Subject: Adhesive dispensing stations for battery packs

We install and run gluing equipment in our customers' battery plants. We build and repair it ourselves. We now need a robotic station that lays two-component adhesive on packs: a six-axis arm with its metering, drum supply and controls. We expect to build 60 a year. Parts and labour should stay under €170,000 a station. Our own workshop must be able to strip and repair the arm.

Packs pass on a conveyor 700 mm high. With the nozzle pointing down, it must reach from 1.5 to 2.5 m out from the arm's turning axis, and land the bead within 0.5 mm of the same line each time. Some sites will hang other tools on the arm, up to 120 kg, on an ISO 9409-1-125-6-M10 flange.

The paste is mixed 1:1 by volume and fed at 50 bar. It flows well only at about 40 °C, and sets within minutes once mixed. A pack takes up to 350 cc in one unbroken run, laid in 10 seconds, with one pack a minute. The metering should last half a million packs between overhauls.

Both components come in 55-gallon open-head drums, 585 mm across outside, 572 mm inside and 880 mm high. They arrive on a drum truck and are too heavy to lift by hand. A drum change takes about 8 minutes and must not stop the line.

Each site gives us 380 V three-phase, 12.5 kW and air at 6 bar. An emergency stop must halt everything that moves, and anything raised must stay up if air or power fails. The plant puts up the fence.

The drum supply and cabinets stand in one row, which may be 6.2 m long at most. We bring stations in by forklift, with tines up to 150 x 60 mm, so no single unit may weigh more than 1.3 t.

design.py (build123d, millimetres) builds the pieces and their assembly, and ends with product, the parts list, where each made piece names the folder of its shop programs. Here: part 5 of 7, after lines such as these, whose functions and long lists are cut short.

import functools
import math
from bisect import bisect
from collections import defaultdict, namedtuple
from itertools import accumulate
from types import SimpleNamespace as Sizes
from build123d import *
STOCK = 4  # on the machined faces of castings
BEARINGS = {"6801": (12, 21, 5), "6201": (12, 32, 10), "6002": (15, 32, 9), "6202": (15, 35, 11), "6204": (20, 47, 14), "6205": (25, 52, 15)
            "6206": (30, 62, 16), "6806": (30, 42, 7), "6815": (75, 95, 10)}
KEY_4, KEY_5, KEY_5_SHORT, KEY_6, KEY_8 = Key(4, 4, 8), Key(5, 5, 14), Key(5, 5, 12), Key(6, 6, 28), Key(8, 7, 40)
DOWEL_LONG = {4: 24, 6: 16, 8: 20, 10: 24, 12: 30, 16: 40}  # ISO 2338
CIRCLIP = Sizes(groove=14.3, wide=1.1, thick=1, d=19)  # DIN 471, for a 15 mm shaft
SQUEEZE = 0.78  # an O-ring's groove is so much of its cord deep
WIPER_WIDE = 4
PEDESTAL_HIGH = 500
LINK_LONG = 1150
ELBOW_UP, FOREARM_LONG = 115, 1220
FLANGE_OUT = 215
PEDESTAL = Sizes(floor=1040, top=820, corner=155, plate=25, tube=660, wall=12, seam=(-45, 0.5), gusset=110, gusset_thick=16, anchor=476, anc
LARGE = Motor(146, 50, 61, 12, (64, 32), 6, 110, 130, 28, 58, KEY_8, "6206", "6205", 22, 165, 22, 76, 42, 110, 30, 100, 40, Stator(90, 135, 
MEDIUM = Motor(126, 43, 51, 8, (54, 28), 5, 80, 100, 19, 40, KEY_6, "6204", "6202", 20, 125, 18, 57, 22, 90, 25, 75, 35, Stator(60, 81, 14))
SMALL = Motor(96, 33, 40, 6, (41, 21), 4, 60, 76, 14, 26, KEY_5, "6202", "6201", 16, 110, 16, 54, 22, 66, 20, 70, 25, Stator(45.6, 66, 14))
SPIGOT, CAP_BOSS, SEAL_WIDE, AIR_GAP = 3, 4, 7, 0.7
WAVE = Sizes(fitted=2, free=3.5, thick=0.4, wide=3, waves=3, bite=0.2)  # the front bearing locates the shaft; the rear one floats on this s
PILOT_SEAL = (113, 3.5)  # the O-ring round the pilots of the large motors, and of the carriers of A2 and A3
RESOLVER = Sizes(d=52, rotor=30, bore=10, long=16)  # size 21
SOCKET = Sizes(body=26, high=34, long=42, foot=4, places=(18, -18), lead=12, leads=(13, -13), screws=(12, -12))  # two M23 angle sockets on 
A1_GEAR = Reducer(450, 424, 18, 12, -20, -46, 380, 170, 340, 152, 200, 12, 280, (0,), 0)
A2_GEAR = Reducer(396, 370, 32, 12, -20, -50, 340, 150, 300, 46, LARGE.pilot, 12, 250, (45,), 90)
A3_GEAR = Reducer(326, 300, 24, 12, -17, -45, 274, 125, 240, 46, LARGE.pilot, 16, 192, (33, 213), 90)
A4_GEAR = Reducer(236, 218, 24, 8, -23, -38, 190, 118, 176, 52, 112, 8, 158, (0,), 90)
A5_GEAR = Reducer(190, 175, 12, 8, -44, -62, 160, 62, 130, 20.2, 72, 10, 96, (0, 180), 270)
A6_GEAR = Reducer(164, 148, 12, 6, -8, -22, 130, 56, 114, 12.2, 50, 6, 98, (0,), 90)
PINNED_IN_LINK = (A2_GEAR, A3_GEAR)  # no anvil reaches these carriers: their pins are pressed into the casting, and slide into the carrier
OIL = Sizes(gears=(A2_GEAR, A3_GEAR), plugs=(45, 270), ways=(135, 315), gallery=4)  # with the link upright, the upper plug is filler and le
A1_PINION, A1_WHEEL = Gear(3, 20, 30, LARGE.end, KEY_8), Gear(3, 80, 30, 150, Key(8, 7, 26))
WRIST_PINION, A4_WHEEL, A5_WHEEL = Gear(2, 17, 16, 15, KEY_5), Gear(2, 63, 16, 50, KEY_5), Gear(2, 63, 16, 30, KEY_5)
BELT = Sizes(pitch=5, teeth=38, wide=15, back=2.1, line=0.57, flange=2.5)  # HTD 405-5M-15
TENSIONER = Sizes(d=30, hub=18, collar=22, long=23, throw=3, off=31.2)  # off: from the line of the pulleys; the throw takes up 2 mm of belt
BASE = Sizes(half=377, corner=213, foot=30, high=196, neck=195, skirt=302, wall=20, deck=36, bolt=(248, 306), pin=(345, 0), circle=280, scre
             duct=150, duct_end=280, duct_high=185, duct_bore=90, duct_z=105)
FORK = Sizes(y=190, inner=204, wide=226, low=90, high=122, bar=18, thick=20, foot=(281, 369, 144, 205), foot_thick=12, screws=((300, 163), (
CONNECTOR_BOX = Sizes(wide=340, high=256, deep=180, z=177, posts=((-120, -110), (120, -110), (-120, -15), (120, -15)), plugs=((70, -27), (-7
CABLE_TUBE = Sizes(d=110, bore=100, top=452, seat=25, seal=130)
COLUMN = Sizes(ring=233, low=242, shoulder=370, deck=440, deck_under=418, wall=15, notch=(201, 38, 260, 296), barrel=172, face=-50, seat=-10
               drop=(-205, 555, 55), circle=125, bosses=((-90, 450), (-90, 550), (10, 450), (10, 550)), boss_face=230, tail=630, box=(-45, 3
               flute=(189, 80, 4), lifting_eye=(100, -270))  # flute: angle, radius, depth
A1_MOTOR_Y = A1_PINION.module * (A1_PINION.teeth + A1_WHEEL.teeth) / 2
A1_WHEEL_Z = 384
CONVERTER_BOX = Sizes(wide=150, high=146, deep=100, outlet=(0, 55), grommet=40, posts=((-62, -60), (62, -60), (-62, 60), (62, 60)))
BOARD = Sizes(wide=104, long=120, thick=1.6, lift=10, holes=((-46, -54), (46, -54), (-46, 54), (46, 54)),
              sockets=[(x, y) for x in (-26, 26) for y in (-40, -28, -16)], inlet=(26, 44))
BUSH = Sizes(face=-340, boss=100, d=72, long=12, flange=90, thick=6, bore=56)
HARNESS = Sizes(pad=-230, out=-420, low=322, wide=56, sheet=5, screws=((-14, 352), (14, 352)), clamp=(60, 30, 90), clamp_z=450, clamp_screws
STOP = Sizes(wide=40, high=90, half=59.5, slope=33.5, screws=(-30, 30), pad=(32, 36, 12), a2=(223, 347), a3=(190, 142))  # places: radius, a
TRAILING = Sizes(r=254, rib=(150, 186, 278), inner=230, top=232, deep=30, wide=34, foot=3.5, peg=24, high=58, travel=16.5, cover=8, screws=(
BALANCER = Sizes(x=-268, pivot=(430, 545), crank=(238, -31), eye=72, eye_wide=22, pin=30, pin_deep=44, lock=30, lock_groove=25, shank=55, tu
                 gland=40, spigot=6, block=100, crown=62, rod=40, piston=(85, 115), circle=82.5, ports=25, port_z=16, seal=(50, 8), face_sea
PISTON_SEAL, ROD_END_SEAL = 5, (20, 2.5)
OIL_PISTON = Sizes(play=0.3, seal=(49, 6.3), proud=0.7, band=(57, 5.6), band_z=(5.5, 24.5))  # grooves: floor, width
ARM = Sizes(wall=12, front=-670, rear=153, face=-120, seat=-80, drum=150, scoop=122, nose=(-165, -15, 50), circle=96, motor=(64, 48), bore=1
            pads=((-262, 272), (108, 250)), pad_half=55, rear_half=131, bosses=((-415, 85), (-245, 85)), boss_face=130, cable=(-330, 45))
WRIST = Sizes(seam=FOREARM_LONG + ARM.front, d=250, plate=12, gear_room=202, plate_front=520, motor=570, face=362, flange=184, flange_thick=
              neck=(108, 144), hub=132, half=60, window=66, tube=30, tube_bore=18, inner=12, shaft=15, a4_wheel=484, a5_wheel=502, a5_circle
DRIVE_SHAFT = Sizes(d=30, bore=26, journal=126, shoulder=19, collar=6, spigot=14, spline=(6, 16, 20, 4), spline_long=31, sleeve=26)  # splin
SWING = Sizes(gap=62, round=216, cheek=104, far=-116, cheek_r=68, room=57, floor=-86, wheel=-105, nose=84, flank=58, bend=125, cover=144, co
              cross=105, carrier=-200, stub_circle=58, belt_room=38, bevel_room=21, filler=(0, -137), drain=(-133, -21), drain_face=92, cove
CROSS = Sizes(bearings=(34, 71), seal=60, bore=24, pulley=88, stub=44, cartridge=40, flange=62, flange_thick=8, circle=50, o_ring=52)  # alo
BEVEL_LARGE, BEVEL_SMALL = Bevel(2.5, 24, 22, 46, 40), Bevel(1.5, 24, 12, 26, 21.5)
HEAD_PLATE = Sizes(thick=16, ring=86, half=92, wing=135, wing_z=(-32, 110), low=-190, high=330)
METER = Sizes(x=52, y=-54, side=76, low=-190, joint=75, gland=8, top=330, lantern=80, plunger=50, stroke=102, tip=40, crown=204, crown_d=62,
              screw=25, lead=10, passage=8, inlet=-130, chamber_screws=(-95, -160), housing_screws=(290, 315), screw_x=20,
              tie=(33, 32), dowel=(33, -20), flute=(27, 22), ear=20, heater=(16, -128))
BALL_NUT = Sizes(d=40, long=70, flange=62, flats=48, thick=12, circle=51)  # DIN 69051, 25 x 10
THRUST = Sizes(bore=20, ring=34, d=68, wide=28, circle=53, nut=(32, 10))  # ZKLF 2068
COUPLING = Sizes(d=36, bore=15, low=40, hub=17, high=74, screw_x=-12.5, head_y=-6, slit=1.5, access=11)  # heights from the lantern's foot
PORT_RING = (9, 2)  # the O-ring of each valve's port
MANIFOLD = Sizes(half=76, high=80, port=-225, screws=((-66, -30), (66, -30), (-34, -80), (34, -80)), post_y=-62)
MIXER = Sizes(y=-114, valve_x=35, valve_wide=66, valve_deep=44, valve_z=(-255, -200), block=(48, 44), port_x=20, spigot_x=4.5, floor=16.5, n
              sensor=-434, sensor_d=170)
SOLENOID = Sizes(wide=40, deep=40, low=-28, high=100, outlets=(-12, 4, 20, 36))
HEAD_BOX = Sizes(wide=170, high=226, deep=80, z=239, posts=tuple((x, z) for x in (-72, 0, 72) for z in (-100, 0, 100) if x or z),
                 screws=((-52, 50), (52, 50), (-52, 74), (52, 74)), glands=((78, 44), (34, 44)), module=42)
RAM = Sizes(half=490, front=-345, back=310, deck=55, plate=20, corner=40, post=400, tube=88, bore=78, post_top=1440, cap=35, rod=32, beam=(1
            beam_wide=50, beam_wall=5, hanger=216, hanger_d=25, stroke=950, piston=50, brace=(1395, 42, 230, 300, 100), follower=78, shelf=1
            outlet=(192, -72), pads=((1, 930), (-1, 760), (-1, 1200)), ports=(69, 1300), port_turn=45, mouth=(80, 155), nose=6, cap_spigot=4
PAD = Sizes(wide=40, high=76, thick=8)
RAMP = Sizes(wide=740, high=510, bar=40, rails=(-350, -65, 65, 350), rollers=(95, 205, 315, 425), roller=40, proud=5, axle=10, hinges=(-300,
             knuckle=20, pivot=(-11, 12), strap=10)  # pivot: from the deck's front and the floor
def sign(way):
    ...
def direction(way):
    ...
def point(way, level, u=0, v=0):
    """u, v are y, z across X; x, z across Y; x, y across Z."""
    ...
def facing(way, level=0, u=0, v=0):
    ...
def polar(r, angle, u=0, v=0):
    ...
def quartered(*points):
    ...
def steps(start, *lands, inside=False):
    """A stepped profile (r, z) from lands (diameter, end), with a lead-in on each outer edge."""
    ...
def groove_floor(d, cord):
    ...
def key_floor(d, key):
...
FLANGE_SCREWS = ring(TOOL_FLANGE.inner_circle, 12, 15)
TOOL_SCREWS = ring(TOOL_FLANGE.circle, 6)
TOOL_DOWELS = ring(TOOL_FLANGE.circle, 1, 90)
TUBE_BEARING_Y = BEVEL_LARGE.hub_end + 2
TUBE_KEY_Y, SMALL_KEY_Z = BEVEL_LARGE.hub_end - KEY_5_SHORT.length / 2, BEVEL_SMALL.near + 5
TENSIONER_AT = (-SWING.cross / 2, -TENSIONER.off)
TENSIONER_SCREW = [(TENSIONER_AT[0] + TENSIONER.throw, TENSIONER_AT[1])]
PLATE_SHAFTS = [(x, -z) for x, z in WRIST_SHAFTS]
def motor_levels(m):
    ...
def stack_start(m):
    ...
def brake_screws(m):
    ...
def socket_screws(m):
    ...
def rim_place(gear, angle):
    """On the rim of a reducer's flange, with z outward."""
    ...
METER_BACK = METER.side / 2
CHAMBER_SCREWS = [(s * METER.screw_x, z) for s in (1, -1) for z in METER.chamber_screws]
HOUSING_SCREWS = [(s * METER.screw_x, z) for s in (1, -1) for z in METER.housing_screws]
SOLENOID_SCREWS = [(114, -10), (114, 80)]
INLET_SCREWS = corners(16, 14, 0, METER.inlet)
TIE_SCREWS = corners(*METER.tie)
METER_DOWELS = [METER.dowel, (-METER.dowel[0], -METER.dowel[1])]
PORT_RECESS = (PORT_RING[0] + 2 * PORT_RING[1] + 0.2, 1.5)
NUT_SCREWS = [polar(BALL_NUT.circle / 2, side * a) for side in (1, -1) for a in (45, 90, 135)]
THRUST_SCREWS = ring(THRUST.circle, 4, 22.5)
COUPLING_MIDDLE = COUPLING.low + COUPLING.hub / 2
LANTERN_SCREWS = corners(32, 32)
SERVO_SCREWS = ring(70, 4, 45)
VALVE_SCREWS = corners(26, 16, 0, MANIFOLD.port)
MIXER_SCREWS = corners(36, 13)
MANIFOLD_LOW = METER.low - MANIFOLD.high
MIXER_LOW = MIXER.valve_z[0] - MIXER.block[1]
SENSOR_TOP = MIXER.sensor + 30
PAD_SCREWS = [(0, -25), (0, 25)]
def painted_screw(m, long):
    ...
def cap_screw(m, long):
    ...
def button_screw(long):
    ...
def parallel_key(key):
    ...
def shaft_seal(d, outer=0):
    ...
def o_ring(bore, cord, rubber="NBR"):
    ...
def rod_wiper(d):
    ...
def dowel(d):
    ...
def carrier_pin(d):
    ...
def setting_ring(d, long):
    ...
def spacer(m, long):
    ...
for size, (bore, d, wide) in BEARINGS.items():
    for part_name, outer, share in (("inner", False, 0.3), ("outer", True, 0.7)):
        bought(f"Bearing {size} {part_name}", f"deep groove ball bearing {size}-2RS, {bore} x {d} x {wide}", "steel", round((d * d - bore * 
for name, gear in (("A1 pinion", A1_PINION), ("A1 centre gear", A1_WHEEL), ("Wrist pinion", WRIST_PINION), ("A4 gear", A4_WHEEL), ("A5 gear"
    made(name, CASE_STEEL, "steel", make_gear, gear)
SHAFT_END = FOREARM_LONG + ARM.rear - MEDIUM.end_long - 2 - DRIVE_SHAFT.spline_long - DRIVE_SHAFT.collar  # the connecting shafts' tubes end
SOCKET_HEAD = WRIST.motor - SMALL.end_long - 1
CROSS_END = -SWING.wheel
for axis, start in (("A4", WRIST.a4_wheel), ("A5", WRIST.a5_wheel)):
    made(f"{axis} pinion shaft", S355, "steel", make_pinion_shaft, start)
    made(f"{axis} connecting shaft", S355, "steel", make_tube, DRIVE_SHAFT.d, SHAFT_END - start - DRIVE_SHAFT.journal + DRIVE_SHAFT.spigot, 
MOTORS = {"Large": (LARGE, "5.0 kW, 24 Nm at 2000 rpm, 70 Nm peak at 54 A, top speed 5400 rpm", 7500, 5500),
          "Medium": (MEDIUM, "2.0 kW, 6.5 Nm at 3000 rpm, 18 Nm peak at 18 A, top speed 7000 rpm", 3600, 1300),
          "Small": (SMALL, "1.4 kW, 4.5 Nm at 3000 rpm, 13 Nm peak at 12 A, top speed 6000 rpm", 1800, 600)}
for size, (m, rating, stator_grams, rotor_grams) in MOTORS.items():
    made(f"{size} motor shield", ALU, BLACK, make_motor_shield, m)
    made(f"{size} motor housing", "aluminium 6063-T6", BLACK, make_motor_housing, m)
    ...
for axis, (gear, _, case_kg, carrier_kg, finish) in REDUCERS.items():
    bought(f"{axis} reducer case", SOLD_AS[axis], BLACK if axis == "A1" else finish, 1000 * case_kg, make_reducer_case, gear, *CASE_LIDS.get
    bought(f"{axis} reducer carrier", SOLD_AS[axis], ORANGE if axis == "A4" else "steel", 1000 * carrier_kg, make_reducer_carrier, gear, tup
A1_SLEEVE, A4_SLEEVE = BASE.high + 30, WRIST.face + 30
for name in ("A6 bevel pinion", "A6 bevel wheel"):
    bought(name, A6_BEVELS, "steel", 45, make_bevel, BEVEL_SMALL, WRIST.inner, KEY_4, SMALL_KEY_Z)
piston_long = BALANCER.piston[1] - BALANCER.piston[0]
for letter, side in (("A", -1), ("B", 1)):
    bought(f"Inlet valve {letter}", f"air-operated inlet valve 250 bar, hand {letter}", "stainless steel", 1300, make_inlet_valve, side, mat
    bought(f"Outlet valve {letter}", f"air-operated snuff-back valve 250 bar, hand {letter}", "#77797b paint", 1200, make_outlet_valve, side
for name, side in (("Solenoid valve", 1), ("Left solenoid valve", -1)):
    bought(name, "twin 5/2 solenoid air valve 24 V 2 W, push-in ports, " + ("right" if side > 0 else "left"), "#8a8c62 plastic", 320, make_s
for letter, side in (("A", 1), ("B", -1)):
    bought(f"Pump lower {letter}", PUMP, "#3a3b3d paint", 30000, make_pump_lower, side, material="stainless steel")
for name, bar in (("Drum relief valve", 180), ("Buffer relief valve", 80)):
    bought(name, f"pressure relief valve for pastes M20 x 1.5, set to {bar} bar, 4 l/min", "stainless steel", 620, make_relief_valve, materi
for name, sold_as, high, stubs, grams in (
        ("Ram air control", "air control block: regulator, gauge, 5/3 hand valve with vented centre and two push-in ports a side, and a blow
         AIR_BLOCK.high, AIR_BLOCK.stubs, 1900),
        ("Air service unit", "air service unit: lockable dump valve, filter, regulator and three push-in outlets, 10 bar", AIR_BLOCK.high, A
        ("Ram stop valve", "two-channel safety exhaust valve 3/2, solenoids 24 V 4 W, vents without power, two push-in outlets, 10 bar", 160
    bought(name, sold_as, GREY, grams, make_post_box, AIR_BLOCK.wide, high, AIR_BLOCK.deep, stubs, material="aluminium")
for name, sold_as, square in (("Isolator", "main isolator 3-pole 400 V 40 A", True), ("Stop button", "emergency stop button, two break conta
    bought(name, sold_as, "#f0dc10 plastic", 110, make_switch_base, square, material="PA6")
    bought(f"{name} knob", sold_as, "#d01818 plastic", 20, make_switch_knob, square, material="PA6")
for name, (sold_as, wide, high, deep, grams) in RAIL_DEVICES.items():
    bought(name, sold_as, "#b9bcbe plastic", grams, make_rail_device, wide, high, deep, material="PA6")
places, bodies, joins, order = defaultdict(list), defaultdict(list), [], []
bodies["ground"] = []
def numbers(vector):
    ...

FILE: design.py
class Bench:
    """A frame in which pieces are put on, step by step. A way is the side that a piece comes from."""

    def __init__(self, at, body, steps):
        self.at, self.body, self.steps = at, body, steps

    def spot(self, *xyz):
        return numbers((self.at * Pos(*xyz)).position)

    def way(self, way):
        return numbers((self.at * Pos(direction(way))).position - self.at.position)

    def place(self, name, at=Location(), body=None):
        places[name].append(self.at * at)
        bodies[body or self.body].append(copy := f"{name}-{len(places[name])}")
        return copy

    def step(self, copies, way, travel):
        self.steps.append({"put": list(copies), **({"from": self.way(way), "travel": travel} if self.steps else {})})

    def put(self, name, at=Location(), way="+Z", travel=300, body=None, **fixed):
        """Fixed names the join and the copies that it joins to: press=shaft."""
        self.step([copy := self.place(name, at, body)], way, travel)
        for kind, others in fixed.items():
            joins.extend([copy, other, kind] for other in ([others] if isinstance(others, str) else others))
        return copy

    def screws(self, name, way, level, centres, travel=260, body=None):
        self.step(copies := [self.place(name, facing(way, level, *c), body) for c in centres], way, travel)
        return copies

    def screws_round(self, name, way, level, centres, travel, body=None):
        """Screws round a neck: each is brought in from the side."""
        for c in centres:
            path = [direction(way) * travel, point(way, 0, *c).normalized() * 300]
            self.steps.append({"put": [self.place(name, facing(way, level, *c), body)], "path": [self.way(move) for move in path]})

    def frame(self, at, body=None):
        return Bench(self.at * at, body or self.body, self.steps)

    def aside(self, name, at=Location(), body=None):
        """A group that is built on its own; fit() puts it in."""
        group = Bench(self.at * at, body or self.body, [])
        group.name = name
        return group

    def fit(self, group, way, travel):
        self.steps.append({"group": group.name, "steps": group.steps})
        self.steps.append({"put": ["@" + group.name], **({"from": self.way(way), "travel": travel} if any("put" in s for s in self.steps) else {})})

    def bearing(self, size, at, way, shaft, housing, inner_body, outer_body=None, travel=200):
        """Pressed on its shaft or into its housing, whichever is there; returns its two rings."""
        rings = self.place(f"Bearing {size} inner", at, inner_body), self.place(f"Bearing {size} outer", at, outer_body)
        self.step(rings, way, travel)
        joins.extend([ring, other, "press"] for ring, other in zip(rings, (shaft, housing)) if other)
        return rings

    def key(self, key, d, at, z, body=None):
        """Into the keyseat of a shaft that stands at that place."""
        return self.frame(at).put(parallel_key(key), Pos(key_floor(d, key), 0, z), "+X", 12, body)

    def reducer(self, axis, at, way, case_body, carrier_body, travel=300):
        case, carrier = self.place(f"{axis} reducer case", at, case_body), self.place(f"{axis} reducer carrier", at, carrier_body)
        self.step([case, carrier], way, travel)
        return case, carrier

    def pin(self, gear, holder):
        """Presses the diamond pins of a reducer in this frame into its carrier, or into the casting that faces it."""
        turn, way = (180, "-Z") if gear in PINNED_IN_LINK else (0, "+Z")
        seats = [Rot(0, 0, a) * Pos(gear.dowel_circle / 2, 0) * Rot(turn, 0, 0) * Pos(0, 0, -DOWEL_LONG[gear.dowel] / 2) for a in gear.dowel_angles]
        self.step(pins := [self.place(carrier_pin(gear.dowel), at) for at in seats], way, 30)
        joins.extend([pin, holder, "press"] for pin in pins)

    def locate(self, gear, at, carrier, case_body, carrier_body):
        """The pins in a reducer's carrier, the gauge cartridge in its case, and the O-ring and plugs of its oil room."""
        here = self.frame(at, carrier_body)
        if gear not in PINNED_IN_LINK:
            here.pin(gear, carrier)
        here.frame(rim_place(gear, gear.gauge), case_body).put("Gauge cartridge", Pos(0, 0, -0.5), travel=20)
        if gear in OIL.gears:
            here.put(o_ring(*PILOT_SEAL), Pos(0, 0, -SQUEEZE * PILOT_SEAL[1] / 2), travel=30)
            for angle in OIL.plugs:
                here.frame(rim_place(gear, angle), case_body).plug("+Z", 0, (0, 0))

    def plug(self, way, level, at, body=None):
        self.screws("Gear oil plug", way, level - sign(way) * 0.5, [at], 20, body)

    def end_stop(self, place, face, u=0, v=0):
        """A block with a buffer on each end, screwed to a face that looks along -x."""
        block = self.aside(f"stop on {self.body}", facing("+X", face) * stop_place(place, u, v) * Rot(-90, 0, 0))
        steel, (long, wide, _) = block.put("Stop block"), STOP.pad
        for side in (1, -1):
            end = block.frame(Pos(-STOP.wide / 2, STOP.high - wide / 2, side * stop_outline()[-1][1]) * Rot(90 - 90 * side, 0, 0) * Rot(0, -STOP.slope, 0))
            end.put("Stop buffer", Pos(long / 2, 0, 0), travel=20, glue=steel)
        self.fit(block, "-X", 40)
        self.screws(cap_screw(16, 100), "-X", face - STOP.high + 17, stop_screws(place, u, v), 130)

    def through_panel(self, name, at, panel=2, nut="Ring nut", knob=None):
        """A part on a threaded neck, and its nut behind the sheet."""
        here = self.frame(at)
        copies = [here.place(name)] + [here.place(n, p) for n, p in knob or ()]
        here.step(copies, "+Z", 80)
        here.put(nut, Pos(0, 0, -panel - 5), "-Z", 45)
        return copies[0]


def pressed(*pairs):
    joins.extend([a, b, "press"] for a, b in pairs)


stators, rotors, motor_frames = {}, {}, {}


def build_motor(bench, axis, size, at, turn=0):
    """Returns the motor as a group, and its shaft."""
    m, turning = MOTORS[size][0], f"{axis} rotor"
    z, front, rear = motor_levels(m), BEARINGS[m.front], BEARINGS[m.rear]
    motor = motor_frames[axis] = bench.aside(f"{axis} motor", at)
    housing = motor.put(f"{size} motor housing", Pos(0, 0, z.back))
    stators[axis] = motor.put(f"{size} stator", Pos(0, 0, z.back), travel=m.housing + 10, glue=housing)
    spindle = motor.aside(f"{axis} spindle", Rot(0, 0, turn), turning)
    shaft = spindle.put(f"{size} motor shaft")
    rotors[axis] = spindle.put(f"{size} rotor", Pos(0, 0, z.back + stack_start(m)), press=shaft)
    _, front_ring = spindle.bearing(m.front, Pos(0, 0, z.front_bearing), "+Z", shaft, None, turning, motor.body)
    spindle.bearing(m.rear, Pos(0, 0, z.rear_bearing), "-Z", shaft, None, turning, motor.body)
    motor.put(f"{size} motor back", Pos(0, 0, z.back), "-Z", 50)
    motor.put(f"{size} wave spring", Pos(0, 0, z.rear_bearing - WAVE.fitted), travel=m.housing + 30)
    motor.fit(spindle, "+Z", 350)
    shield = motor.put(f"{size} motor shield", travel=120)
    pressed((front_ring, shield))
    motor.screws(cap_screw(m.tie_m, m.tie_front), "+Z", -m.tie_m - 1, quartered(m.tie), 100)
    motor.put(shaft_seal(front[0]), Pos(0, 0, SPIGOT - SEAL_WIDE), travel=80, press=shield)
    motor.step([hub := motor.place(f"{size} brake hub", Pos(0, 0, z.brake + 4), turning), motor.place(f"{size} brake", Pos(0, 0, z.brake))], "-Z", 90)
    pressed((hub, shaft))
    motor.screws(cap_screw(4, m.brake + 8), "-Z", z.brake, brake_screws(m), 70)
    motor.put("Resolver rotor", Pos(0, 0, z.resolver - RESOLVER.long + 2), "-Z", 40, turning, press=shaft)
    end = motor.aside(f"{axis} motor end")
    cap = end.put(f"{size} motor cap")
    end.put("Resolver stator", Pos(0, 0, z.resolver - RESOLVER.long - 1), travel=90, glue=cap)
    end.put("Motor socket", Pos(0, -m.side / 2, z.sockets) * Rot(90, 0, 0) * Rot(0, 0, 180 * (axis == "A6")), "-Y", 30)
    end.screws(cap_screw(4, 12), "-Y", -m.side / 2 - SOCKET.foot, socket_screws(m), 50)
    motor.fit(end, "-Z", 100)
    motor.screws(cap_screw(m.tie_m, m.tie_rear), "-Z", z.end + CAP_BOSS + m.tie_m + 1, quartered(m.tie), 120)
    if m == LARGE:
        motor.put(o_ring(*PILOT_SEAL), Pos(0, 0, -SQUEEZE * PILOT_SEAL[1] / 2), travel=80)
    motor.key(m.key, m.end, Rot(0, 0, turn), z.key, turning)
    return motor, shaft


def fit_motor(bench, motor, size):
    m, here = MOTORS[size][0], Bench(motor.at, motor.body, bench.steps)
    here.fit(motor, "-Z", 420)
    here.screws(cap_screw(m.mount_m, m.mount_long), "-Z", -m.shield, mount_screws(m), 340)


def fit_box(bench, at, box, plate, cover):
    """A plate under four spacers; returns the frame in which its cover goes on."""
    here = bench.frame(at)
    here.put(plate, travel=150)
    here.screws(spacer(5, box.deep - 2), "+Z", 3, box.posts, 60)
    return here, here.aside(cover, Pos(0, 0, box.deep + 3) * Rot(0, 180, 0))


def close_box(here, lid, box):
    here.fit(lid, "+Z", box.deep + 20)
    here.screws(button_screw(10), "+Z", box.deep + 3, box.posts, 30)


floor = Bench(Location(), "ground", order)
FOOT = Pos(0, 0, PEDESTAL_HIGH)
AT_SHOULDER = FOOT * Pos(0, *SHOULDER)
AT_ELBOW = AT_SHOULDER * Pos(0, 0, LINK_LONG)
AT_WRIST = AT_ELBOW * Pos(0, -FOREARM_LONG, ELBOW_UP)
AT_FLANGE = AT_WRIST * Pos(0, -FLANGE_OUT, 0)
TO_ELBOW, TO_TOOL = facing("+Y"), facing("-Y")  # turn a piece's z along the forearm

# ---------------------------------------------------------------- pedestal: MIG fillet welds
floor_plate = floor.put("Floor plate")
tube = floor.put("Pedestal tube", Pos(0, 0, PEDESTAL.plate) * Rot(0, 0, PEDESTAL.seam[0]), travel=100, weld=floor_plate)
for k in range(4):
    floor.put("Pedestal gusset", Rot(0, 0, 90 * k) * Pos(PEDESTAL.tube / 2, PEDESTAL.gusset_thick / 2, PEDESTAL.plate) * Rot(90, 0, 0), travel=500, weld=[floor_plate, tube])
top_plate = floor.put("Top plate", Pos(0, 0, PEDESTAL.plate + PEDESTAL_TUBE_LONG), travel=100, weld=tube)
for name, at in zip(("Base pin", "Diamond pin"), BASE_PINS):
    floor.put(name, Pos(*at, PEDESTAL_HIGH - 22), travel=60, press=top_plate)

# ---------------------------------------------------------------- A1: the reducer goes under the column, and the base under the reducer
turret = floor.aside("turret", FOOT, "column")
column = turret.put("Rotating column")
turret.frame(facing("+X", COLUMN.face, *SHOULDER)).pin(A2_GEAR, column)
gear_unit = turret.aside("A1 gear unit")
_, a1_carrier = gear_unit.reducer("A1", Pos(0, 0, BASE.high) * Rot(180, 0, 0), "-Z", "column", "ground")
line = gear_unit.frame(Rot(0, 0, 180 / A1_WHEEL.teeth), "A1 input")
gear_unit.steps[-1]["put"].append(a1_input := line.place("A1 reducer input", Pos(0, 0, A1_SLEEVE)))
line.key(A1_WHEEL.key, A1_WHEEL.bore, Location(), A1_WHEEL_Z + A1_WHEEL.wide / 2)
a1_wheel = line.put("A1 centre gear", Pos(0, 0, A1_WHEEL_Z), travel=60, glue=a1_input)
gear_unit.locate(A1_GEAR, Pos(0, 0, BASE.high) * Rot(180, 0, 0), a1_carrier, "column", "ground")
turret.fit(gear_unit, "-Z", 220)
turret.screws(cap_screw(A1_GEAR.m, 45), "-Z", BASE.high - A1_GEAR.top, case_screws(A1_GEAR), 80)
base = turret.aside("base", body="ground")
base_frame = base.put("Base frame")
base.put("Cable tube", travel=40, press=base_frame)
track_floor = TRAILING.top - TRAILING.deep
track_buffers = [base.put("Track buffer", Pos(*polar(TRAILING.r, 90 + side * TRAILING_END), track_floor), travel=50, glue=base_frame) for side in (-1, 1)]
trailing_stop = base.put("Trailing stop", Pos(0, TRAILING.r, track_floor), travel=50, body="trailing stop")
base.put("Track cover", Pos(0, 0, TRAILING.top), travel=50)
base.screws(cap_screw(10, 25), "+Z", TRAILING.top + TRAILING.cover, TRAILING_SCREWS, 50)
turret.fit(base, "-Z", 300)
turret.screws(cap_screw(16, 60), "-Z", BASE.high - BASE.deck, A1_CARRIER_SCREWS, 240, "ground")
turret.put(shaft_seal(CABLE_TUBE.d, CABLE_TUBE.seal), Pos(0, 0, COLUMN.deck - SEAL_WIDE - 6), travel=400, press=column)
floor.fit(turret, "+Z", 100)
base = floor.frame(FOOT)
base.screws(cap_screw(20, 50), "+Z", BASE.foot - 2, BASE_BOLTS, 100)
for sx, sy in ((1, 1), (-1, 1), (-1, -1), (1, -1)):
    slot = base.aside(f"fork slot {sx} {sy}")
    flat = Pos(0, 0, BASE.foot) * (Location() if sx > 0 and sy > 0 else Rot(0, 0, 180) if sx == sy else Pos(0, 0, FORK.foot_thick) * (Rot(180, 0, 0) if sx > 0 else Rot(0, 180, 0)))
    foot = slot.put("Fork foot", flat)
    slot.put("Fork slot", Pos(0, sy * FORK.y + sx * FORK.thick / 2, 0) * Rot(0, 0, 90 - 90 * sx) * Rot(90, 0, 0), travel=50, weld=foot)
    base.fit(slot, "+X" if sx > 0 else "-X", 250)
base.screws(cap_screw(12, 30), "+Z", BASE.foot + FORK.foot_thick, FORK_SCREWS, 200)
connectors, lid = fit_box(base, Pos(0, BASE.duct_end, CONNECTOR_BOX.z) * Rot(0, 180, 0) * Rot(-90, 0, 0), CONNECTOR_BOX, "Connector plate", "connector cover")
lid.put("Connector box")
for x, z in CONNECTOR_BOX.plugs:
    lid.through_panel("Base socket", facing("-Z", 0, x, z), nut="Socket nut")
close_box(connectors, lid, CONNECTOR_BOX)

turret = floor.frame(FOOT, "column")
turret.put("Oil plug", Pos(*COLUMN.filler, COLUMN.deck), travel=400)
turret.plug("+X", COLUMN.ring, (0, COLUMN.drain))
turret.end_stop(STOP.a2, COLUMN.face, *SHOULDER)
motor, shaft = build_motor(turret, "A1", "Large", Pos(0, A1_MOTOR_Y, COLUMN.deck) * Rot(0, 180, 0))
a1_pinion = motor.put("A1 pinion", Pos(0, 0, COLUMN.deck - A1_WHEEL_Z - A1_PINION.wide), travel=60, body="A1 rotor", press=shaft)
fit_motor(turret, motor, "Large")
converter, lid = fit_box(turret, Pos(*COLUMN.box, COLUMN.tail), CONVERTER_BOX, "Converter plate", "converter cover")
converter.screws(spacer(3, BOARD.lift), "+Z", 3, BOARD.holes, 120)
converter.put("Converter board", Pos(0, 0, 3 + BOARD.lift), travel=120)
converter.screws(cap_screw(3, 6), "+Z", 3 + BOARD.lift + BOARD.thick, BOARD.holes, 120)
lid.at = converter.at * Pos(0, 0, CONVERTER_BOX.deep + 3) * Rot(180, 0, 0)
lid.put("Converter box")
lid.put("Cable grommet", facing("+Y", CONVERTER_BOX.high / 2, *CONVERTER_BOX.outlet), "+Y", 20)
lid.through_panel("Cable gland", facing("+X", CONVERTER_BOX.wide / 2, -25, 45))
close_box(converter, lid, CONVERTER_BOX)

# ---------------------------------------------------------------- A2 and A3: each reducer's case is screwed to the link arm
link = floor.aside("link", AT_SHOULDER, "link arm")
link_arm = link.put("Link arm")
a2_case, a2_carrier = link.reducer("A2", facing("+X", COLUMN.face), "+X", "link arm", "column")
link.screws(painted_screw(A2_GEAR.m, 50), "+X", COLUMN.face + A2_GEAR.top, case_screws(A2_GEAR), 80)
_, a3_carrier = link.reducer("A3", facing("+X", ARM.face, 0, LINK_LONG), "+X", "link arm", "arm")
link.screws(painted_screw(A3_GEAR.m, 50), "+X", ARM.face + A3_GEAR.top, [(u, v + LINK_LONG) for u, v in case_screws(A3_GEAR)], 80)
link.locate(A2_GEAR, facing("+X", COLUMN.face), a2_carrier, "link arm", "column")
link.locate(A3_GEAR, facing("+X", ARM.face, 0, LINK_LONG), a3_carrier, "link arm", "arm")
joins.extend([bush, link_arm, "glue"] for bush in link.screws("Harness bush", "-X", BUSH.face, LINK_AXES, 30))
floor.fit(link, "-X", 300)
turret.screws(cap_screw(16, 70), "+X", COLUMN.seat, A2_CARRIER_SCREWS, 330)
motor, shaft = build_motor(turret, "A2", "Large", Pos(COLUMN.seat, *SHOULDER) * Rot(90, 0, 0) * Rot(0, -90, 0))
a2_input = motor.put("A2 reducer input", travel=70, body="A2 rotor", press=shaft)
fit_motor(turret, motor, "Large")

# ---------------------------------------------------------------- counterbalance
AT_BALANCER = FOOT * Location(Plane((BALANCER.x, *BALANCER.pivot), x_dir=(1, 0, 0), z_dir=BALANCER_SPAN))
b, rod_start = BALANCER, BALANCER_SPAN.length - BALANCER.shank - BALANCER_ROD_LONG
balancer = floor.aside("counterbalance", AT_BALANCER, "balancer")
balancer_tube = balancer.put("Balancer tube", Pos(0, 0, b.start))
balancer.put("Balancer cap", way="-Z", travel=50, weld=balancer_tube)
balancer.put("Rod end", way="-Z", travel=40)
ram = balancer.aside("balancer piston", Pos(0, 0, rod_start), "balancer rod")
ram.put("Balancer rod")
ram.put(o_ring(*ROD_END_SEAL), Pos(0, 0, -SQUEEZE * ROD_END_SEAL[1] / 2), "-Z", 30)
ram.put("Balancer piston", Pos(0, 0, -piston_long), "-Z", 30)
ram.screws(cap_screw(16, 40), "-Z", 17 - piston_long, [(0, 0)], 70)
ram.put("Balancer piston seal", Pos(0, 0, -(piston_long + OIL_PISTON.seal[1] - 0.8) / 2), "-Z", 40)
for z in OIL_PISTON.band_z:
    ram.steps.append({"put": [ram.place("Guide band", Pos(0, 0, z - OIL_PISTON.band[1] / 2 - piston_long))], "in_place": "wound"})
balancer.fit(ram, "+Z", 350)
balancer.put(o_ring(*b.face_seal), Pos(0, 0, b.end + SQUEEZE * b.face_seal[1] / 2), travel=120)
gland = balancer.put("Balancer gland", Pos(0, 0, b.end), travel=120)
balancer.put("Balancer rod seal", Pos(0, 0, b.end + b.gland - b.seal[1]), travel=60)
retainer = balancer.put("Seal retainer", Pos(0, 0, b.end + b.gland), travel=60)
balancer.screws(cap_screw(6, 65), "+Z", b.end + b.gland + b.retainer, GLAND_SCREWS, 110)
balancer.put(rod_wiper(b.rod), Pos(0, 0, b.end + b.gland + b.retainer - WIPER_WIDE), travel=60, press=retainer)
balancer.put("Rod end", Pos(0, 0, BALANCER_SPAN.length) * Rot(180, 0, 0), travel=40, body="balancer rod")
balancer.put("Accumulator", Pos(b.ports, b.crown, b.end + b.port_z) * Rot(-90, 0, 0), "+Y", 30)
balancer.put("Pressure gauge", Pos(-b.ports, b.crown, b.end + b.port_z) * Rot(-90, 0, 0), "+Y", 30)
balancer.screws("Burst disc", "-X", -b.block / 2, [(0, b.end + b.port_z)], 20)
floor.fit(balancer, "-X", 250)
turret.put("Balancer pin", facing("-X", BALANCER_FACE, *b.pivot), "-X", 120, press=column)
floor.frame(AT_SHOULDER, "link arm").put("Balancer pin", facing("-X", BALANCER_FACE, *b.crank), "-X", 160, press=link_arm)
for bench, (y, z), way in ((turret, b.pivot, "+Z"), (floor.frame(AT_SHOULDER, "link arm"), b.crank, "-Z")):
    bench.screws("Pin lock screw", way, z + sign(way) * (b.lock_groove / 2 + 20), [(BALANCER_LOCK, y)], 40)
turret.put("Harness bracket", Pos(0, 0, HARNESS.low), "-X", 60)
turret.screws(cap_screw(8, 20), "-X", HARNESS.pad - HARNESS.sheet, HARNESS.screws, 230)
turret.put("Harness clamp", Pos(HARNESS.out + HARNESS.sheet, 0, HARNESS.clamp_z), travel=120)
turret.screws(cap_screw(6, 20), "-X", HARNESS.out, [(0, HARNESS.clamp_z + z) for z in HARNESS.clamp_screws], 40)

# ---------------------------------------------------------------- arm housing
arm = floor.frame(AT_ELBOW, "arm")
pinned = arm.aside("pinned arm housing")
arm_housing = pinned.put("Arm housing")
pinned.frame(facing("+X", ARM.face)).pin(A3_GEAR, arm_housing)
arm.fit(pinned, "+X", 300)
arm.screws(cap_screw(16, 50), "+X", ARM.seat - 17, A3_CARRIER_SCREWS, 300)
motor, shaft = build_motor(arm, "A3", "Large", Pos(ARM.seat, 0, 0) * Rot(90, 0, 0) * Rot(0, -90, 0))
a3_input = motor.put("A3 reducer input", travel=70, body="A3 rotor", press=shaft)
fit_motor(arm, motor, "Large")
arm.end_stop(STOP.a3, ARM.face)
arm.put("Cable bracket", Pos(0, *ARM.pads[0]), travel=50)
arm.screws(cap_screw(8, 16), "+Z", ARM.pads[0][1] + 3, [(x, ARM.pads[0][0]) for x in (-38, 38)], 50)

# ---------------------------------------------------------------- in-line wrist
# Three oil rooms, each with a filler and a drain: the gear case, the wrist body's hub and the swing frame's nose. Flange sealant goes on the reducers' faces. The belt runs dry.
w, s = WRIST, SWING
pinion_turn = {axis: meshing(A4_WHEEL, WRIST_PINION, *at) for axis, at in zip(("A4", "A5"), PLATE_SHAFTS)}
wrist = floor.aside("wrist", AT_WRIST, "arm")
along = wrist.frame(TO_ELBOW)
wrist_body = wrist.put("Wrist body", body="wrist")
unit = wrist.aside("A4 gear unit")
_, a4_carrier = unit.reducer("A4", facing("-Y", w.face), "+Y", "arm", "wrist")
unit.steps[-1]["put"].append(a4_input := along.place("A4 reducer input", Pos(0, 0, A4_SLEEVE), "A4 input"))
unit.locate(A4_GEAR, facing("-Y", w.face), a4_carrier, "arm", "wrist")
wrist.fit(unit, "+Y", 60)
for way in ("+Z", "-Z"):
    wrist.plug(way, sign(way) * w.hub / 2, (0, 0), "wrist")
wrist.screws_round(painted_screw(10, 40), "-Y", w.face - w.flange_thick - STOCK, NECK_SCREWS, 60, "wrist")
along.key(KEY_5, A4_WHEEL.bore, Location(), w.a4_wheel + 8, "A4 input")
a4_wheel = along.put("A4 gear", Pos(0, 0, w.a4_wheel), travel=40, body="A4 input", glue=a4_input)
wrist.bearing("6806", TO_ELBOW * Pos(0, 0, TUBE_BEARING_Y), "-Y", None, wrist_body, "A5 tube", "wrist", 150)
tube_group = along.aside("A5 tube", body="A5 tube")
tube_shaft = tube_group.put("A5 tube shaft", Pos(0, 0, BEVEL_LARGE.near))
tube_group.key(KEY_5, w.tube, Location(), w.a5_wheel + 8)
a5_wheel = tube_group.put("A5 gear", Pos(0, 0, w.a5_wheel), travel=50, press=tube_shaft)
inner_ring, _ = tube_group.bearing("6801", Pos(0, 0, BEVEL_LARGE.near), "-Z", None, tube_shaft, "A6 rotor", "A5 tube", 30)
along.fit(tube_group, "+Z", 560)
pressed(("Bearing 6806 inner-1", tube_shaft))
along.put(setting_ring(w.tube, TUBE_BEARING_Y - BEVEL_LARGE.hub_end), Pos(0, 0, BEVEL_LARGE.hub_end), "-Z", 130, "A5 tube")
along.key(KEY_5_SHORT, w.tube, Location(), TUBE_KEY_Y, "A5 tube")
a5_pinion = along.put("A5 bevel pinion", way="-Z", travel=130, body="A5 tube", glue=tube_shaft)
along.put("Gear case", travel=180)
for way in ("+Y", "-Y"):
    along.plug(way, sign(way) * w.d / 2, (0, w.plugs))
plate = along.aside("gear plate")
gear_plate = plate.put("Gear plate")
tube_ring, _ = plate.bearing("6806", Pos(0, 0, w.plate_front), "-Z", None, gear_plate, "A5 tube", travel=40)
plate.put(o_ring(groove_floor(w.gear_room, 3.5), 3.5), Pos(0, 0, w.plate_seal), "-Z", 30)
pinions = {}

for axis, (u, v), start in zip(("A4", "A5"), PLATE_SHAFTS, (w.a4_wheel, w.a5_wheel)):
    turning = f"{axis} rotor"
    plate.put(shaft_seal(w.shaft, CROSS.bore), Pos(u, v, w.plate_seal), "-Z", 30, press=gear_plate)
    line = plate.frame(Pos(u, v, 0) * Rot(0, 0, pinion_turn[axis]), turning)
    welded = line.aside(f"{axis} connecting shaft")  # TIG welded, then straightened and balanced
    journal = welded.put(f"{axis} pinion shaft")
    shaft_tube = welded.put(f"{axis} connecting shaft", Pos(0, 0, start + DRIVE_SHAFT.journal - DRIVE_SHAFT.spigot), travel=30, weld=journal)
    welded.put("Spline stub", Pos(0, 0, SHAFT_END), travel=30, weld=shaft_tube)
    _, rear_ring = welded.bearing("6002", Pos(0, 0, w.motor - BEARINGS["6002"][2]), "-Z", journal, None, turning, plate.body, 100)
    line.fit(welded, "+Z", 120)
    pressed((rear_ring, gear_plate))
    plate.bearing("6002", Pos(u, v, w.plate_front), "-Z", journal, gear_plate, turning, travel=60)
    line.put("Circlip", Pos(0, 0, w.plate_front - CIRCLIP.thick), "-Z", 50, snap=journal)
    line.key(KEY_5, w.shaft, Location(), start + WRIST_PINION.wide / 2)
    pinions[axis] = line.put("Wrist pinion", Pos(0, 0, start), "-Z", 40, press=journal)
along.fit(plate, "+Z", 120)
pressed((tube_ring, tube_shaft))
motor, shaft = build_motor(wrist, "A6", "Small", facing("-Y", w.motor))
sleeve = Pos(0, 0, w.motor) * Rot(180, 0, 0)
inner = motor.aside("A6 inner shaft", sleeve, "A6 rotor")
inner_shaft = inner.put("A6 inner shaft", Pos(0, 0, BEVEL_SMALL.near))
inner.key(KEY_4, w.inner, Location(), SOCKET_HEAD - 7)
coupling = inner.put("Inner coupling", Pos(0, 0, SOCKET_HEAD - 13.5), travel=40, press=inner_shaft)
motor.fit(inner, "+Z", 50)  # the coupling is warmed, and slides onto the motor's shaft
pressed((coupling, shaft), (inner_shaft, inner_ring))
here = Bench(motor.at, "arm", wrist.steps)
here.fit(motor, "-Z", 600)
here.screws(cap_screw(SMALL.mount_m, SMALL.mount_long), "-Z", -SMALL.shield, mount_screws(SMALL), 230)
along.key(KEY_4, w.inner, Location(), SMALL_KEY_Z, "A6 rotor")
a6_pinion = along.put("A6 bevel pinion", way="-Z", travel=120, body="A6 rotor", glue=inner_shaft)
wrist.put("Wrist plug", facing("+Y", 2 - w.hub / 2 + 6), "-Y", 40, "wrist", press=wrist_body)

swing = wrist.frame(Location(), "swing frame")
swing_frame = swing.put("Swing frame", way="-Y", travel=260)
CROSS_AT = [facing("-X", 0, y) * Rot(0, 0, 180) for y in (0, -s.cross)]


def fit_cross_shaft(holder, name, spigot, turning):
    """Builds a cross shaft into its holder; returns the holder, the shaft and its bevel wheel."""
    housing, line, near = holder.put(name), holder.frame(Location(), turning), CROSS.bearings[0]
    holder.put(o_ring(groove_floor(spigot, 2.5), 2.5), Pos(0, 0, CROSS.o_ring), "-Z", 30)
    holder.put(shaft_seal(w.shaft, CROSS.bore), Pos(0, 0, CROSS.seal), travel=40, press=housing)
    near_ring, _ = holder.bearing("6002", Pos(0, 0, near), "-Z", None, housing, turning, travel=40)
    shaft = line.put("Cross shaft", travel=130, press=near_ring)
    holder.bearing("6002", Pos(0, 0, CROSS.bearings[1]), "+Z", shaft, housing, turning, travel=50)
    line.put(setting_ring(w.shaft, near - BEVEL_SMALL.hub_end), Pos(0, 0, BEVEL_SMALL.hub_end), "-Z", 30)
    line.key(KEY_4, w.inner, Location(), SMALL_KEY_Z)
    return housing, shaft, line.put("A6 bevel wheel", way="-Z", travel=30, glue=shaft)


stub, cartridge = wrist.aside("support stub", CROSS_AT[0], "wrist"), swing.aside("bearing cartridge", CROSS_AT[1])
crossing = [fit_cross_shaft(stub, "Support stub", CROSS.stub, "cross shaft 1"), fit_cross_shaft(cartridge, "Bearing cartridge", CROSS.cartridge, "cross shaft 2")]
_, outer_ring = stub.bearing("6815", Pos(0, 0, s.gap + 3), "+Z", crossing[0][0], None, "wrist", "swing frame", 70)
swing.fit(stub, "-X", 120)
pressed((outer_ring, swing_frame))
wrist.screws(cap_screw(5, 25), "-X", -w.half - 14, STUB_SCREWS, 80, "wrist")
swing.fit(cartridge, "-X", 120)
swing.frame(CROSS_AT[1]).screws(cap_screw(4, 12), "+Z", -s.floor - 5, CARTRIDGE_SCREWS, 60)
pulleys, cross_wheels, behind = [], [wheel for *_, wheel in crossing], CROSS.bearings[1] + BEARINGS["6002"][2]
for k, (_, shaft, _) in enumerate(crossing):
    line = wrist.frame(CROSS_AT[k], f"cross shaft {k + 1}")
    line.put(setting_ring(w.shaft, CROSS.pulley - behind), Pos(0, 0, behind), travel=50)
    line.key(KEY_5, w.shaft, Location(), CROSS_END - 9)
    pulleys.append(line.put("Cheek pulley", Pos(0, 0, CROSS.pulley + k * (BELT.wide + 2 * BELT.flange)) * Rot(180 * k, 0, 0), travel=60, press=shaft))
    if k == 0:  # the slack belt slides onto the first pulley; the second goes into it, flange outward
        cheek_belt = swing.put("Cheek belt", facing("-X", -CROSS.pulley - BELT.flange), "-X", 50)
idler = swing.frame(facing("-X", s.floor, *TENSIONER_AT))
idler.step([idler.place("Tensioner hub"), idler.place("Tensioner roller", Pos(0, 0, 2.1), "tensioner roller")], "+Z", 50)
swing.screws(cap_screw(6, 35), "-X", s.floor - TENSIONER.long, TENSIONER_SCREW, 60)
swing.plug("+Z", s.nose, s.filler)
swing.plug("+X", s.drain_face, s.drain)
swing.put("Cheek cover", facing("+X", s.far - 5), "-X", 40)
swing.screws(cap_screw(4, 16), "-X", s.far - 5, CHEEK_SCREWS, 40)

unit = wrist.aside("A5 gear unit")
a5_case, a5_carrier = unit.reducer("A5", facing("-X", w.half), "+X", "swing frame", "wrist")
line = unit.frame(facing("+X"), "A5 input")
unit.steps[-1]["put"].append(a5_input := line.place("A5 reducer input", Pos(0, 0, BEVEL_LARGE.near)))
line.key(KEY_5, 20, Location(), BEVEL_LARGE.near + 9)
a5_bevel = line.put("A5 bevel wheel", way="-Z", travel=40, glue=a5_input)
unit.locate(A5_GEAR, facing("-X", w.half), a5_carrier, "swing frame", "wrist")
wrist.fit(unit, "+X", 150)
wrist.screws(cap_screw(10, 70), "+X", w.half + A5_GEAR.long - 11, A5_CARRIER_SCREWS, 110, "wrist")
swing.screws(cap_screw(A5_GEAR.m, 35), "+X", w.half - A5_GEAR.bottom, case_screws(A5_GEAR), 60)
swing.put("Wrist cover", facing("+X"), "+X", 60)
swing.screws(cap_screw(4, 30), "+X", s.cover - 20, COVER_SCREWS, 60)
swing.plug("+X", s.cover - 2, s.cover_plug)

unit = wrist.aside("A6 gear unit")
_, a6_carrier = unit.reducer("A6", facing("-Y", s.carrier), "-Y", "swing frame", "tool")
line = unit.frame(facing("-Y", -s.cross), "A6 input")
unit.steps[-1]["put"].append(a6_input := line.place("A6 reducer input", Pos(0, 0, BEVEL_SMALL.near)))
line.key(KEY_4, 12, Location(), SMALL_KEY_Z)
a6_bevel = line.put("A6 bevel pinion", way="-Z", travel=30, glue=a6_input)
unit.locate(A6_GEAR, facing("-Y", s.carrier), a6_carrier, "swing frame", "tool")
wrist.fit(unit, "-Y", 120)
swing.screws(cap_screw(A6_GEAR.m, 25), "-Y", s.carrier - A6_GEAR.top, case_screws(A6_GEAR), 60)
tool_flange = wrist.put("Tool flange", facing("-Y", s.carrier), "-Y", 40, "tool")
wrist.screws(cap_screw(8, 20), "-Y", 9 - FLANGE_OUT, FLANGE_SCREWS, 50, "tool")
floor.fit(wrist, "-Y", 900)
forearm = floor.frame(AT_WRIST, "arm")
forearm.screws_round(painted_screw(A4_GEAR.m, 190), "-Y", w.face - A4_GEAR.top, case_screws(A4_GEAR), 200)
for axis, (x, z) in zip(("A4", "A5"), WRIST_SHAFTS):
    motor, shaft = build_motor(forearm, axis, "Medium", facing("-Y", FOREARM_LONG + ARM.rear, x, z), -pinion_turn[axis])
    coupling = motor.put("Shaft coupling", Rot(0, 0, -pinion_turn[axis]) * Pos(0, 0, MEDIUM.end_long + DRIVE_SHAFT.sleeve + 0.5) * Rot(180, 0, 0), travel=50, body=f"{axis} rotor", press=shaft)
    fit_motor(forearm, motor, "Medium")

# ---------------------------------------------------------------- metering head
m, head = METER, floor.frame(AT_FLANGE, "tool")
pressed(*[(pin, tool_flange) for pin in head.screws("Tool dowel", "-Y", 12, TOOL_DOWELS, 40)])
plate = head.aside("head plate", TO_TOOL)
plate.put("Centring ring", way="-Z", travel=30, press=plate.put("Head plate"))
head.fit(plate, "-Y", 50)
port_ring = o_ring(*PORT_RING, "FKM")
head.screws(cap_screw(10, 20), "-Y", 11 - HEAD_PLATE.thick, TOOL_SCREWS, 50)
meter_parts = {}
for letter, side in (("A", -1), ("B", 1)):
    meter, sliding, turning = head.aside(f"meter {letter}", Pos(side * m.x, m.y, 0)), f"plunger {letter}", f"screw {letter}"
    housing = meter.put("Drive housing")
    drive = meter.aside(f"plunger {letter}", body=sliding)
    plunger = drive.put("Plunger")
    drive.step([nut := drive.place("Ball nut", Pos(0, 0, m.crown))], "+Z", 30)
    drive.screws(cap_screw(6, 20), "+Z", m.crown + BALL_NUT.thick, NUT_SCREWS, 90)
    meter.fit(drive, "-Y", 100)
    screw = meter.put("Ball screw", travel=300, body=turning)
    meter.step([meter.place("Thrust bearing flange", Pos(0, 0, m.top)), thrust := meter.place("Thrust bearing ring", Pos(0, 0, m.top), turning)], "+Z", 80)
    meter.screws(cap_screw(6, 40), "+Z", m.top + THRUST.wide, THRUST_SCREWS, 70)
    meter.put("Lock nut", Pos(0, 0, m.top + THRUST.wide), travel=40, body=turning)
    meter.key(KEY_5, COUPLING.bore, Location(), m.top + COUPLING_MIDDLE, turning)
    meter.put("Lantern", Pos(0, 0, m.top), travel=80)
    meter.screws(cap_screw(4, 70), "+Z", m.top + m.lantern - 18, LANTERN_SCREWS, 110)
    meter.step([servo := meter.place("Meter servo", Pos(0, 0, m.top + m.lantern)), output := meter.place("Meter servo output", Pos(0, 0, m.top + m.lantern), turning)], "+Z", 70)
    pressed((thrust, screw))
    meter.screws(cap_screw(5, 16), "+Z", m.top + m.lantern + 8, SERVO_SCREWS, 260)
    meter.screws(cap_screw(5, 16), "-Y", COUPLING.head_y, [(COUPLING.screw_x, m.top + COUPLING_MIDDLE)], 60, turning)
    joins.append([output, screw, "clamp"])
    wet = meter.aside(f"chamber {letter}")
    chamber = wet.put(f"Chamber {letter}")
    wet.put("Packing", Pos(0, 0, m.joint - 20), travel=40)
    pressed(*[(pin, chamber) for pin in wet.screws(dowel(4), "+Z", m.joint - 8, METER_DOWELS, 20)])
    wet.put("Gland plate", Pos(0, 0, m.joint), travel=30)
    way = "+X" if side > 0 else "-X"
    wet.screws(port_ring, way, side * (METER_BACK + PORT_RECESS[1] / 2), [(0, m.inlet)], 20)
    wet.put(f"Inlet valve {letter}", Pos(side * METER_BACK, 0, 0), way, 40)
    wet.screws(cap_screw(5, 35), way, side * (METER_BACK + 24), INLET_SCREWS, 90)
    meter.fit(wet, "-Z", 80)
    meter.screws(cap_screw(6, 45), "-Z", m.joint - m.ear, TIE_SCREWS, 60)
    head.fit(meter, "-Y", 120)
    head.screws(cap_screw(8, 30), "+Y", 0, [(side * m.x + x, z) for x, z in CHAMBER_SCREWS + HOUSING_SCREWS], 45)
    head.screws("Chamber heater", "+Y", -HEAD_PLATE.thick, [(side * (m.x - m.heater[0]), m.heater[1])], 80)
    head.put("Solenoid valve" if side > 0 else "Left solenoid valve", Pos(side * SOLENOID_SCREWS[0][0], -HEAD_PLATE.thick, 0), way, 60)
    head.screws(cap_screw(5, 50), "-Y", -HEAD_PLATE.thick - SOLENOID.deep, [(side * x, z) for x, z in SOLENOID_SCREWS], 80)
    head.put("Port seal", Pos(side * m.x, m.y, m.low - 0.4), "-Z", 20)
    meter_parts[letter] = Sizes(plunger=plunger, nut=nut, screw=screw, servo=servo, output=output, chamber=chamber, housing=housing)
head.put("Manifold", way="-Z", travel=50)
head.screws(cap_screw(6, 80), "-Z", MANIFOLD_LOW + 12, MANIFOLD.screws, 110)
head.put("Pressure sensor", facing("+X", MANIFOLD.half, m.y, MANIFOLD.port), "+X", 30)
head.put("Short pressure sensor", facing("-X", -MANIFOLD.half, m.y, MANIFOLD.port), "-X", 30)
for letter, side in (("A", -1), ("B", 1)):
    head.screws(port_ring, "-Y", m.y - METER_BACK - PORT_RECESS[1] / 2, [(side * m.x, MANIFOLD.port)], 20)
    head.put(f"Outlet valve {letter}", Pos(side * MIXER.valve_x, m.y - METER_BACK, 0), "-Y", 50)
    head.screws(cap_screw(5, 45), "-Y", m.y - METER_BACK - MIXER.valve_deep + 7, [(side * MIXER.valve_x + x, z) for x, z in VALVE_SCREWS], 70)
head.screws(port_ring, "-Z", MIXER.valve_z[0] + PORT_RECESS[1] / 2, [(side * MIXER.port_x, MIXER.y) for side in (-1, 1)], 20)
mixing = head.aside("mixing block", Pos(0, MIXER.y, MIXER_LOW))
mixing.put("Mixing block")
for way in ("+X", "-X"):
    mixing.screws("Port plug", way, sign(way) * MIXER.block[0], [(0, MIXER.block[1] - 14)], 20)
head.fit(mixing, "-Z", 40)
head.screws(cap_screw(5, 45), "-Z", MIXER_LOW + 6, [(x, MIXER.y + y) for x, y in MIXER_SCREWS], 70)
head.put("Static mixer", Pos(0, MIXER.y, MIXER_LOW), "-Z", 30)
head.put("Mixer sleeve", Pos(0, MIXER.y, MIXER_LOW), "-Z", 310)
head.put("Sensor post", Pos(0, MANIFOLD.post_y, SENSOR_TOP), "-Z", 30)
head.step([head.place(name, Pos(0, MIXER.y, SENSOR_TOP)) for name in ("Bead sensor", "Bead sensor window")], "-Z", 220)
head.screws(cap_screw(10, 160), "-Z", SENSOR_TOP - 8, [(0, MANIFOLD.post_y)], 220)
terminals = head.frame(facing("-Y", m.y - METER_BACK, 0, HEAD_BOX.z))
box = terminals.aside("head box")
head_box = box.put("Head box")
joins.extend([post, head_box, "weld"] for post in box.screws("Lid post", "+Z", 2, HEAD_BOX.posts, 110))
for way in ("+X", "-X"):
    for at in HEAD_BOX.glands:
        box.through_panel("Cable gland", facing(way, sign(way) * HEAD_BOX.wide / 2, *at))
terminals.fit(box, "+Z", 40)
terminals.put("Terminal module", Pos(0, 0, 2), travel=100)
terminals.screws(button_screw(12), "+Z", 4, HEAD_BOX.screws, 110)
terminals.put("Head lid", Pos(0, 0, HEAD_BOX.deep), travel=30)
terminals.screws(button_screw(10), "+Z", HEAD_BOX.deep + 2, HEAD_BOX.posts, 30)


# ---------------------------------------------------------------- drum rams
def hang(bench, name, at, fixed_to, moving_body):
    """Welds a hinge's pin leaf on; returns it and the eye leaf, which is welded to what it carries."""
    pin, eye = bench.place(f"{name} pin", at), bench.place(f"{name} eye", at, moving_body)
    joins.append([pin, fixed_to, "weld"])
    return pin, eye


def on_pad(bench, at, name, *with_it):
    """Screws a box to its pad. With it go other parts of the same unit: (name, place, body)."""
    here = bench.frame(at)
    here.step(copies := [here.place(name, Pos(0, 0, PAD.thick)), *[bench.place(*other) for other in with_it]], "+Z", 30)
    here.screws(cap_screw(5, 20), "+Z", PAD.thick + 13, PAD_SCREWS, 70)
    return copies


def post_place(side):
    """A post is turned so that its air ports face inward and back, clear of its gusset."""
    return Pos(side * RAM.post, 0, 0) * Rot(0, 0, side * RAM.port_turn)


ALONG_X, ALONG_Y = Rot(0, 90, 0), Rot(-90, 0, 0)
RAMP_PIVOT = Vector(0, RAM.front + RAMP.pivot[0], RAMP.pivot[1])
RAMP_TIP = Vector(RAM.deck + RAMP.high - RAMP_PIVOT.Z, RAMP.strap / 2)
RAMP_DOWN = round(90 + math.degrees(math.asin(RAMP_PIVOT.Z / RAMP_TIP.length) + math.atan2(RAMP_TIP.Y, RAMP_TIP.X)), 1)  # its tip lies on the floor, and its other end is level with the deck
RAM_PADS = [facing("+X" if side > 0 else "-X", side * (RAM.post + RAM.tube / 2), 0, z) for side, z in RAM.pads]
ram_parts = {}
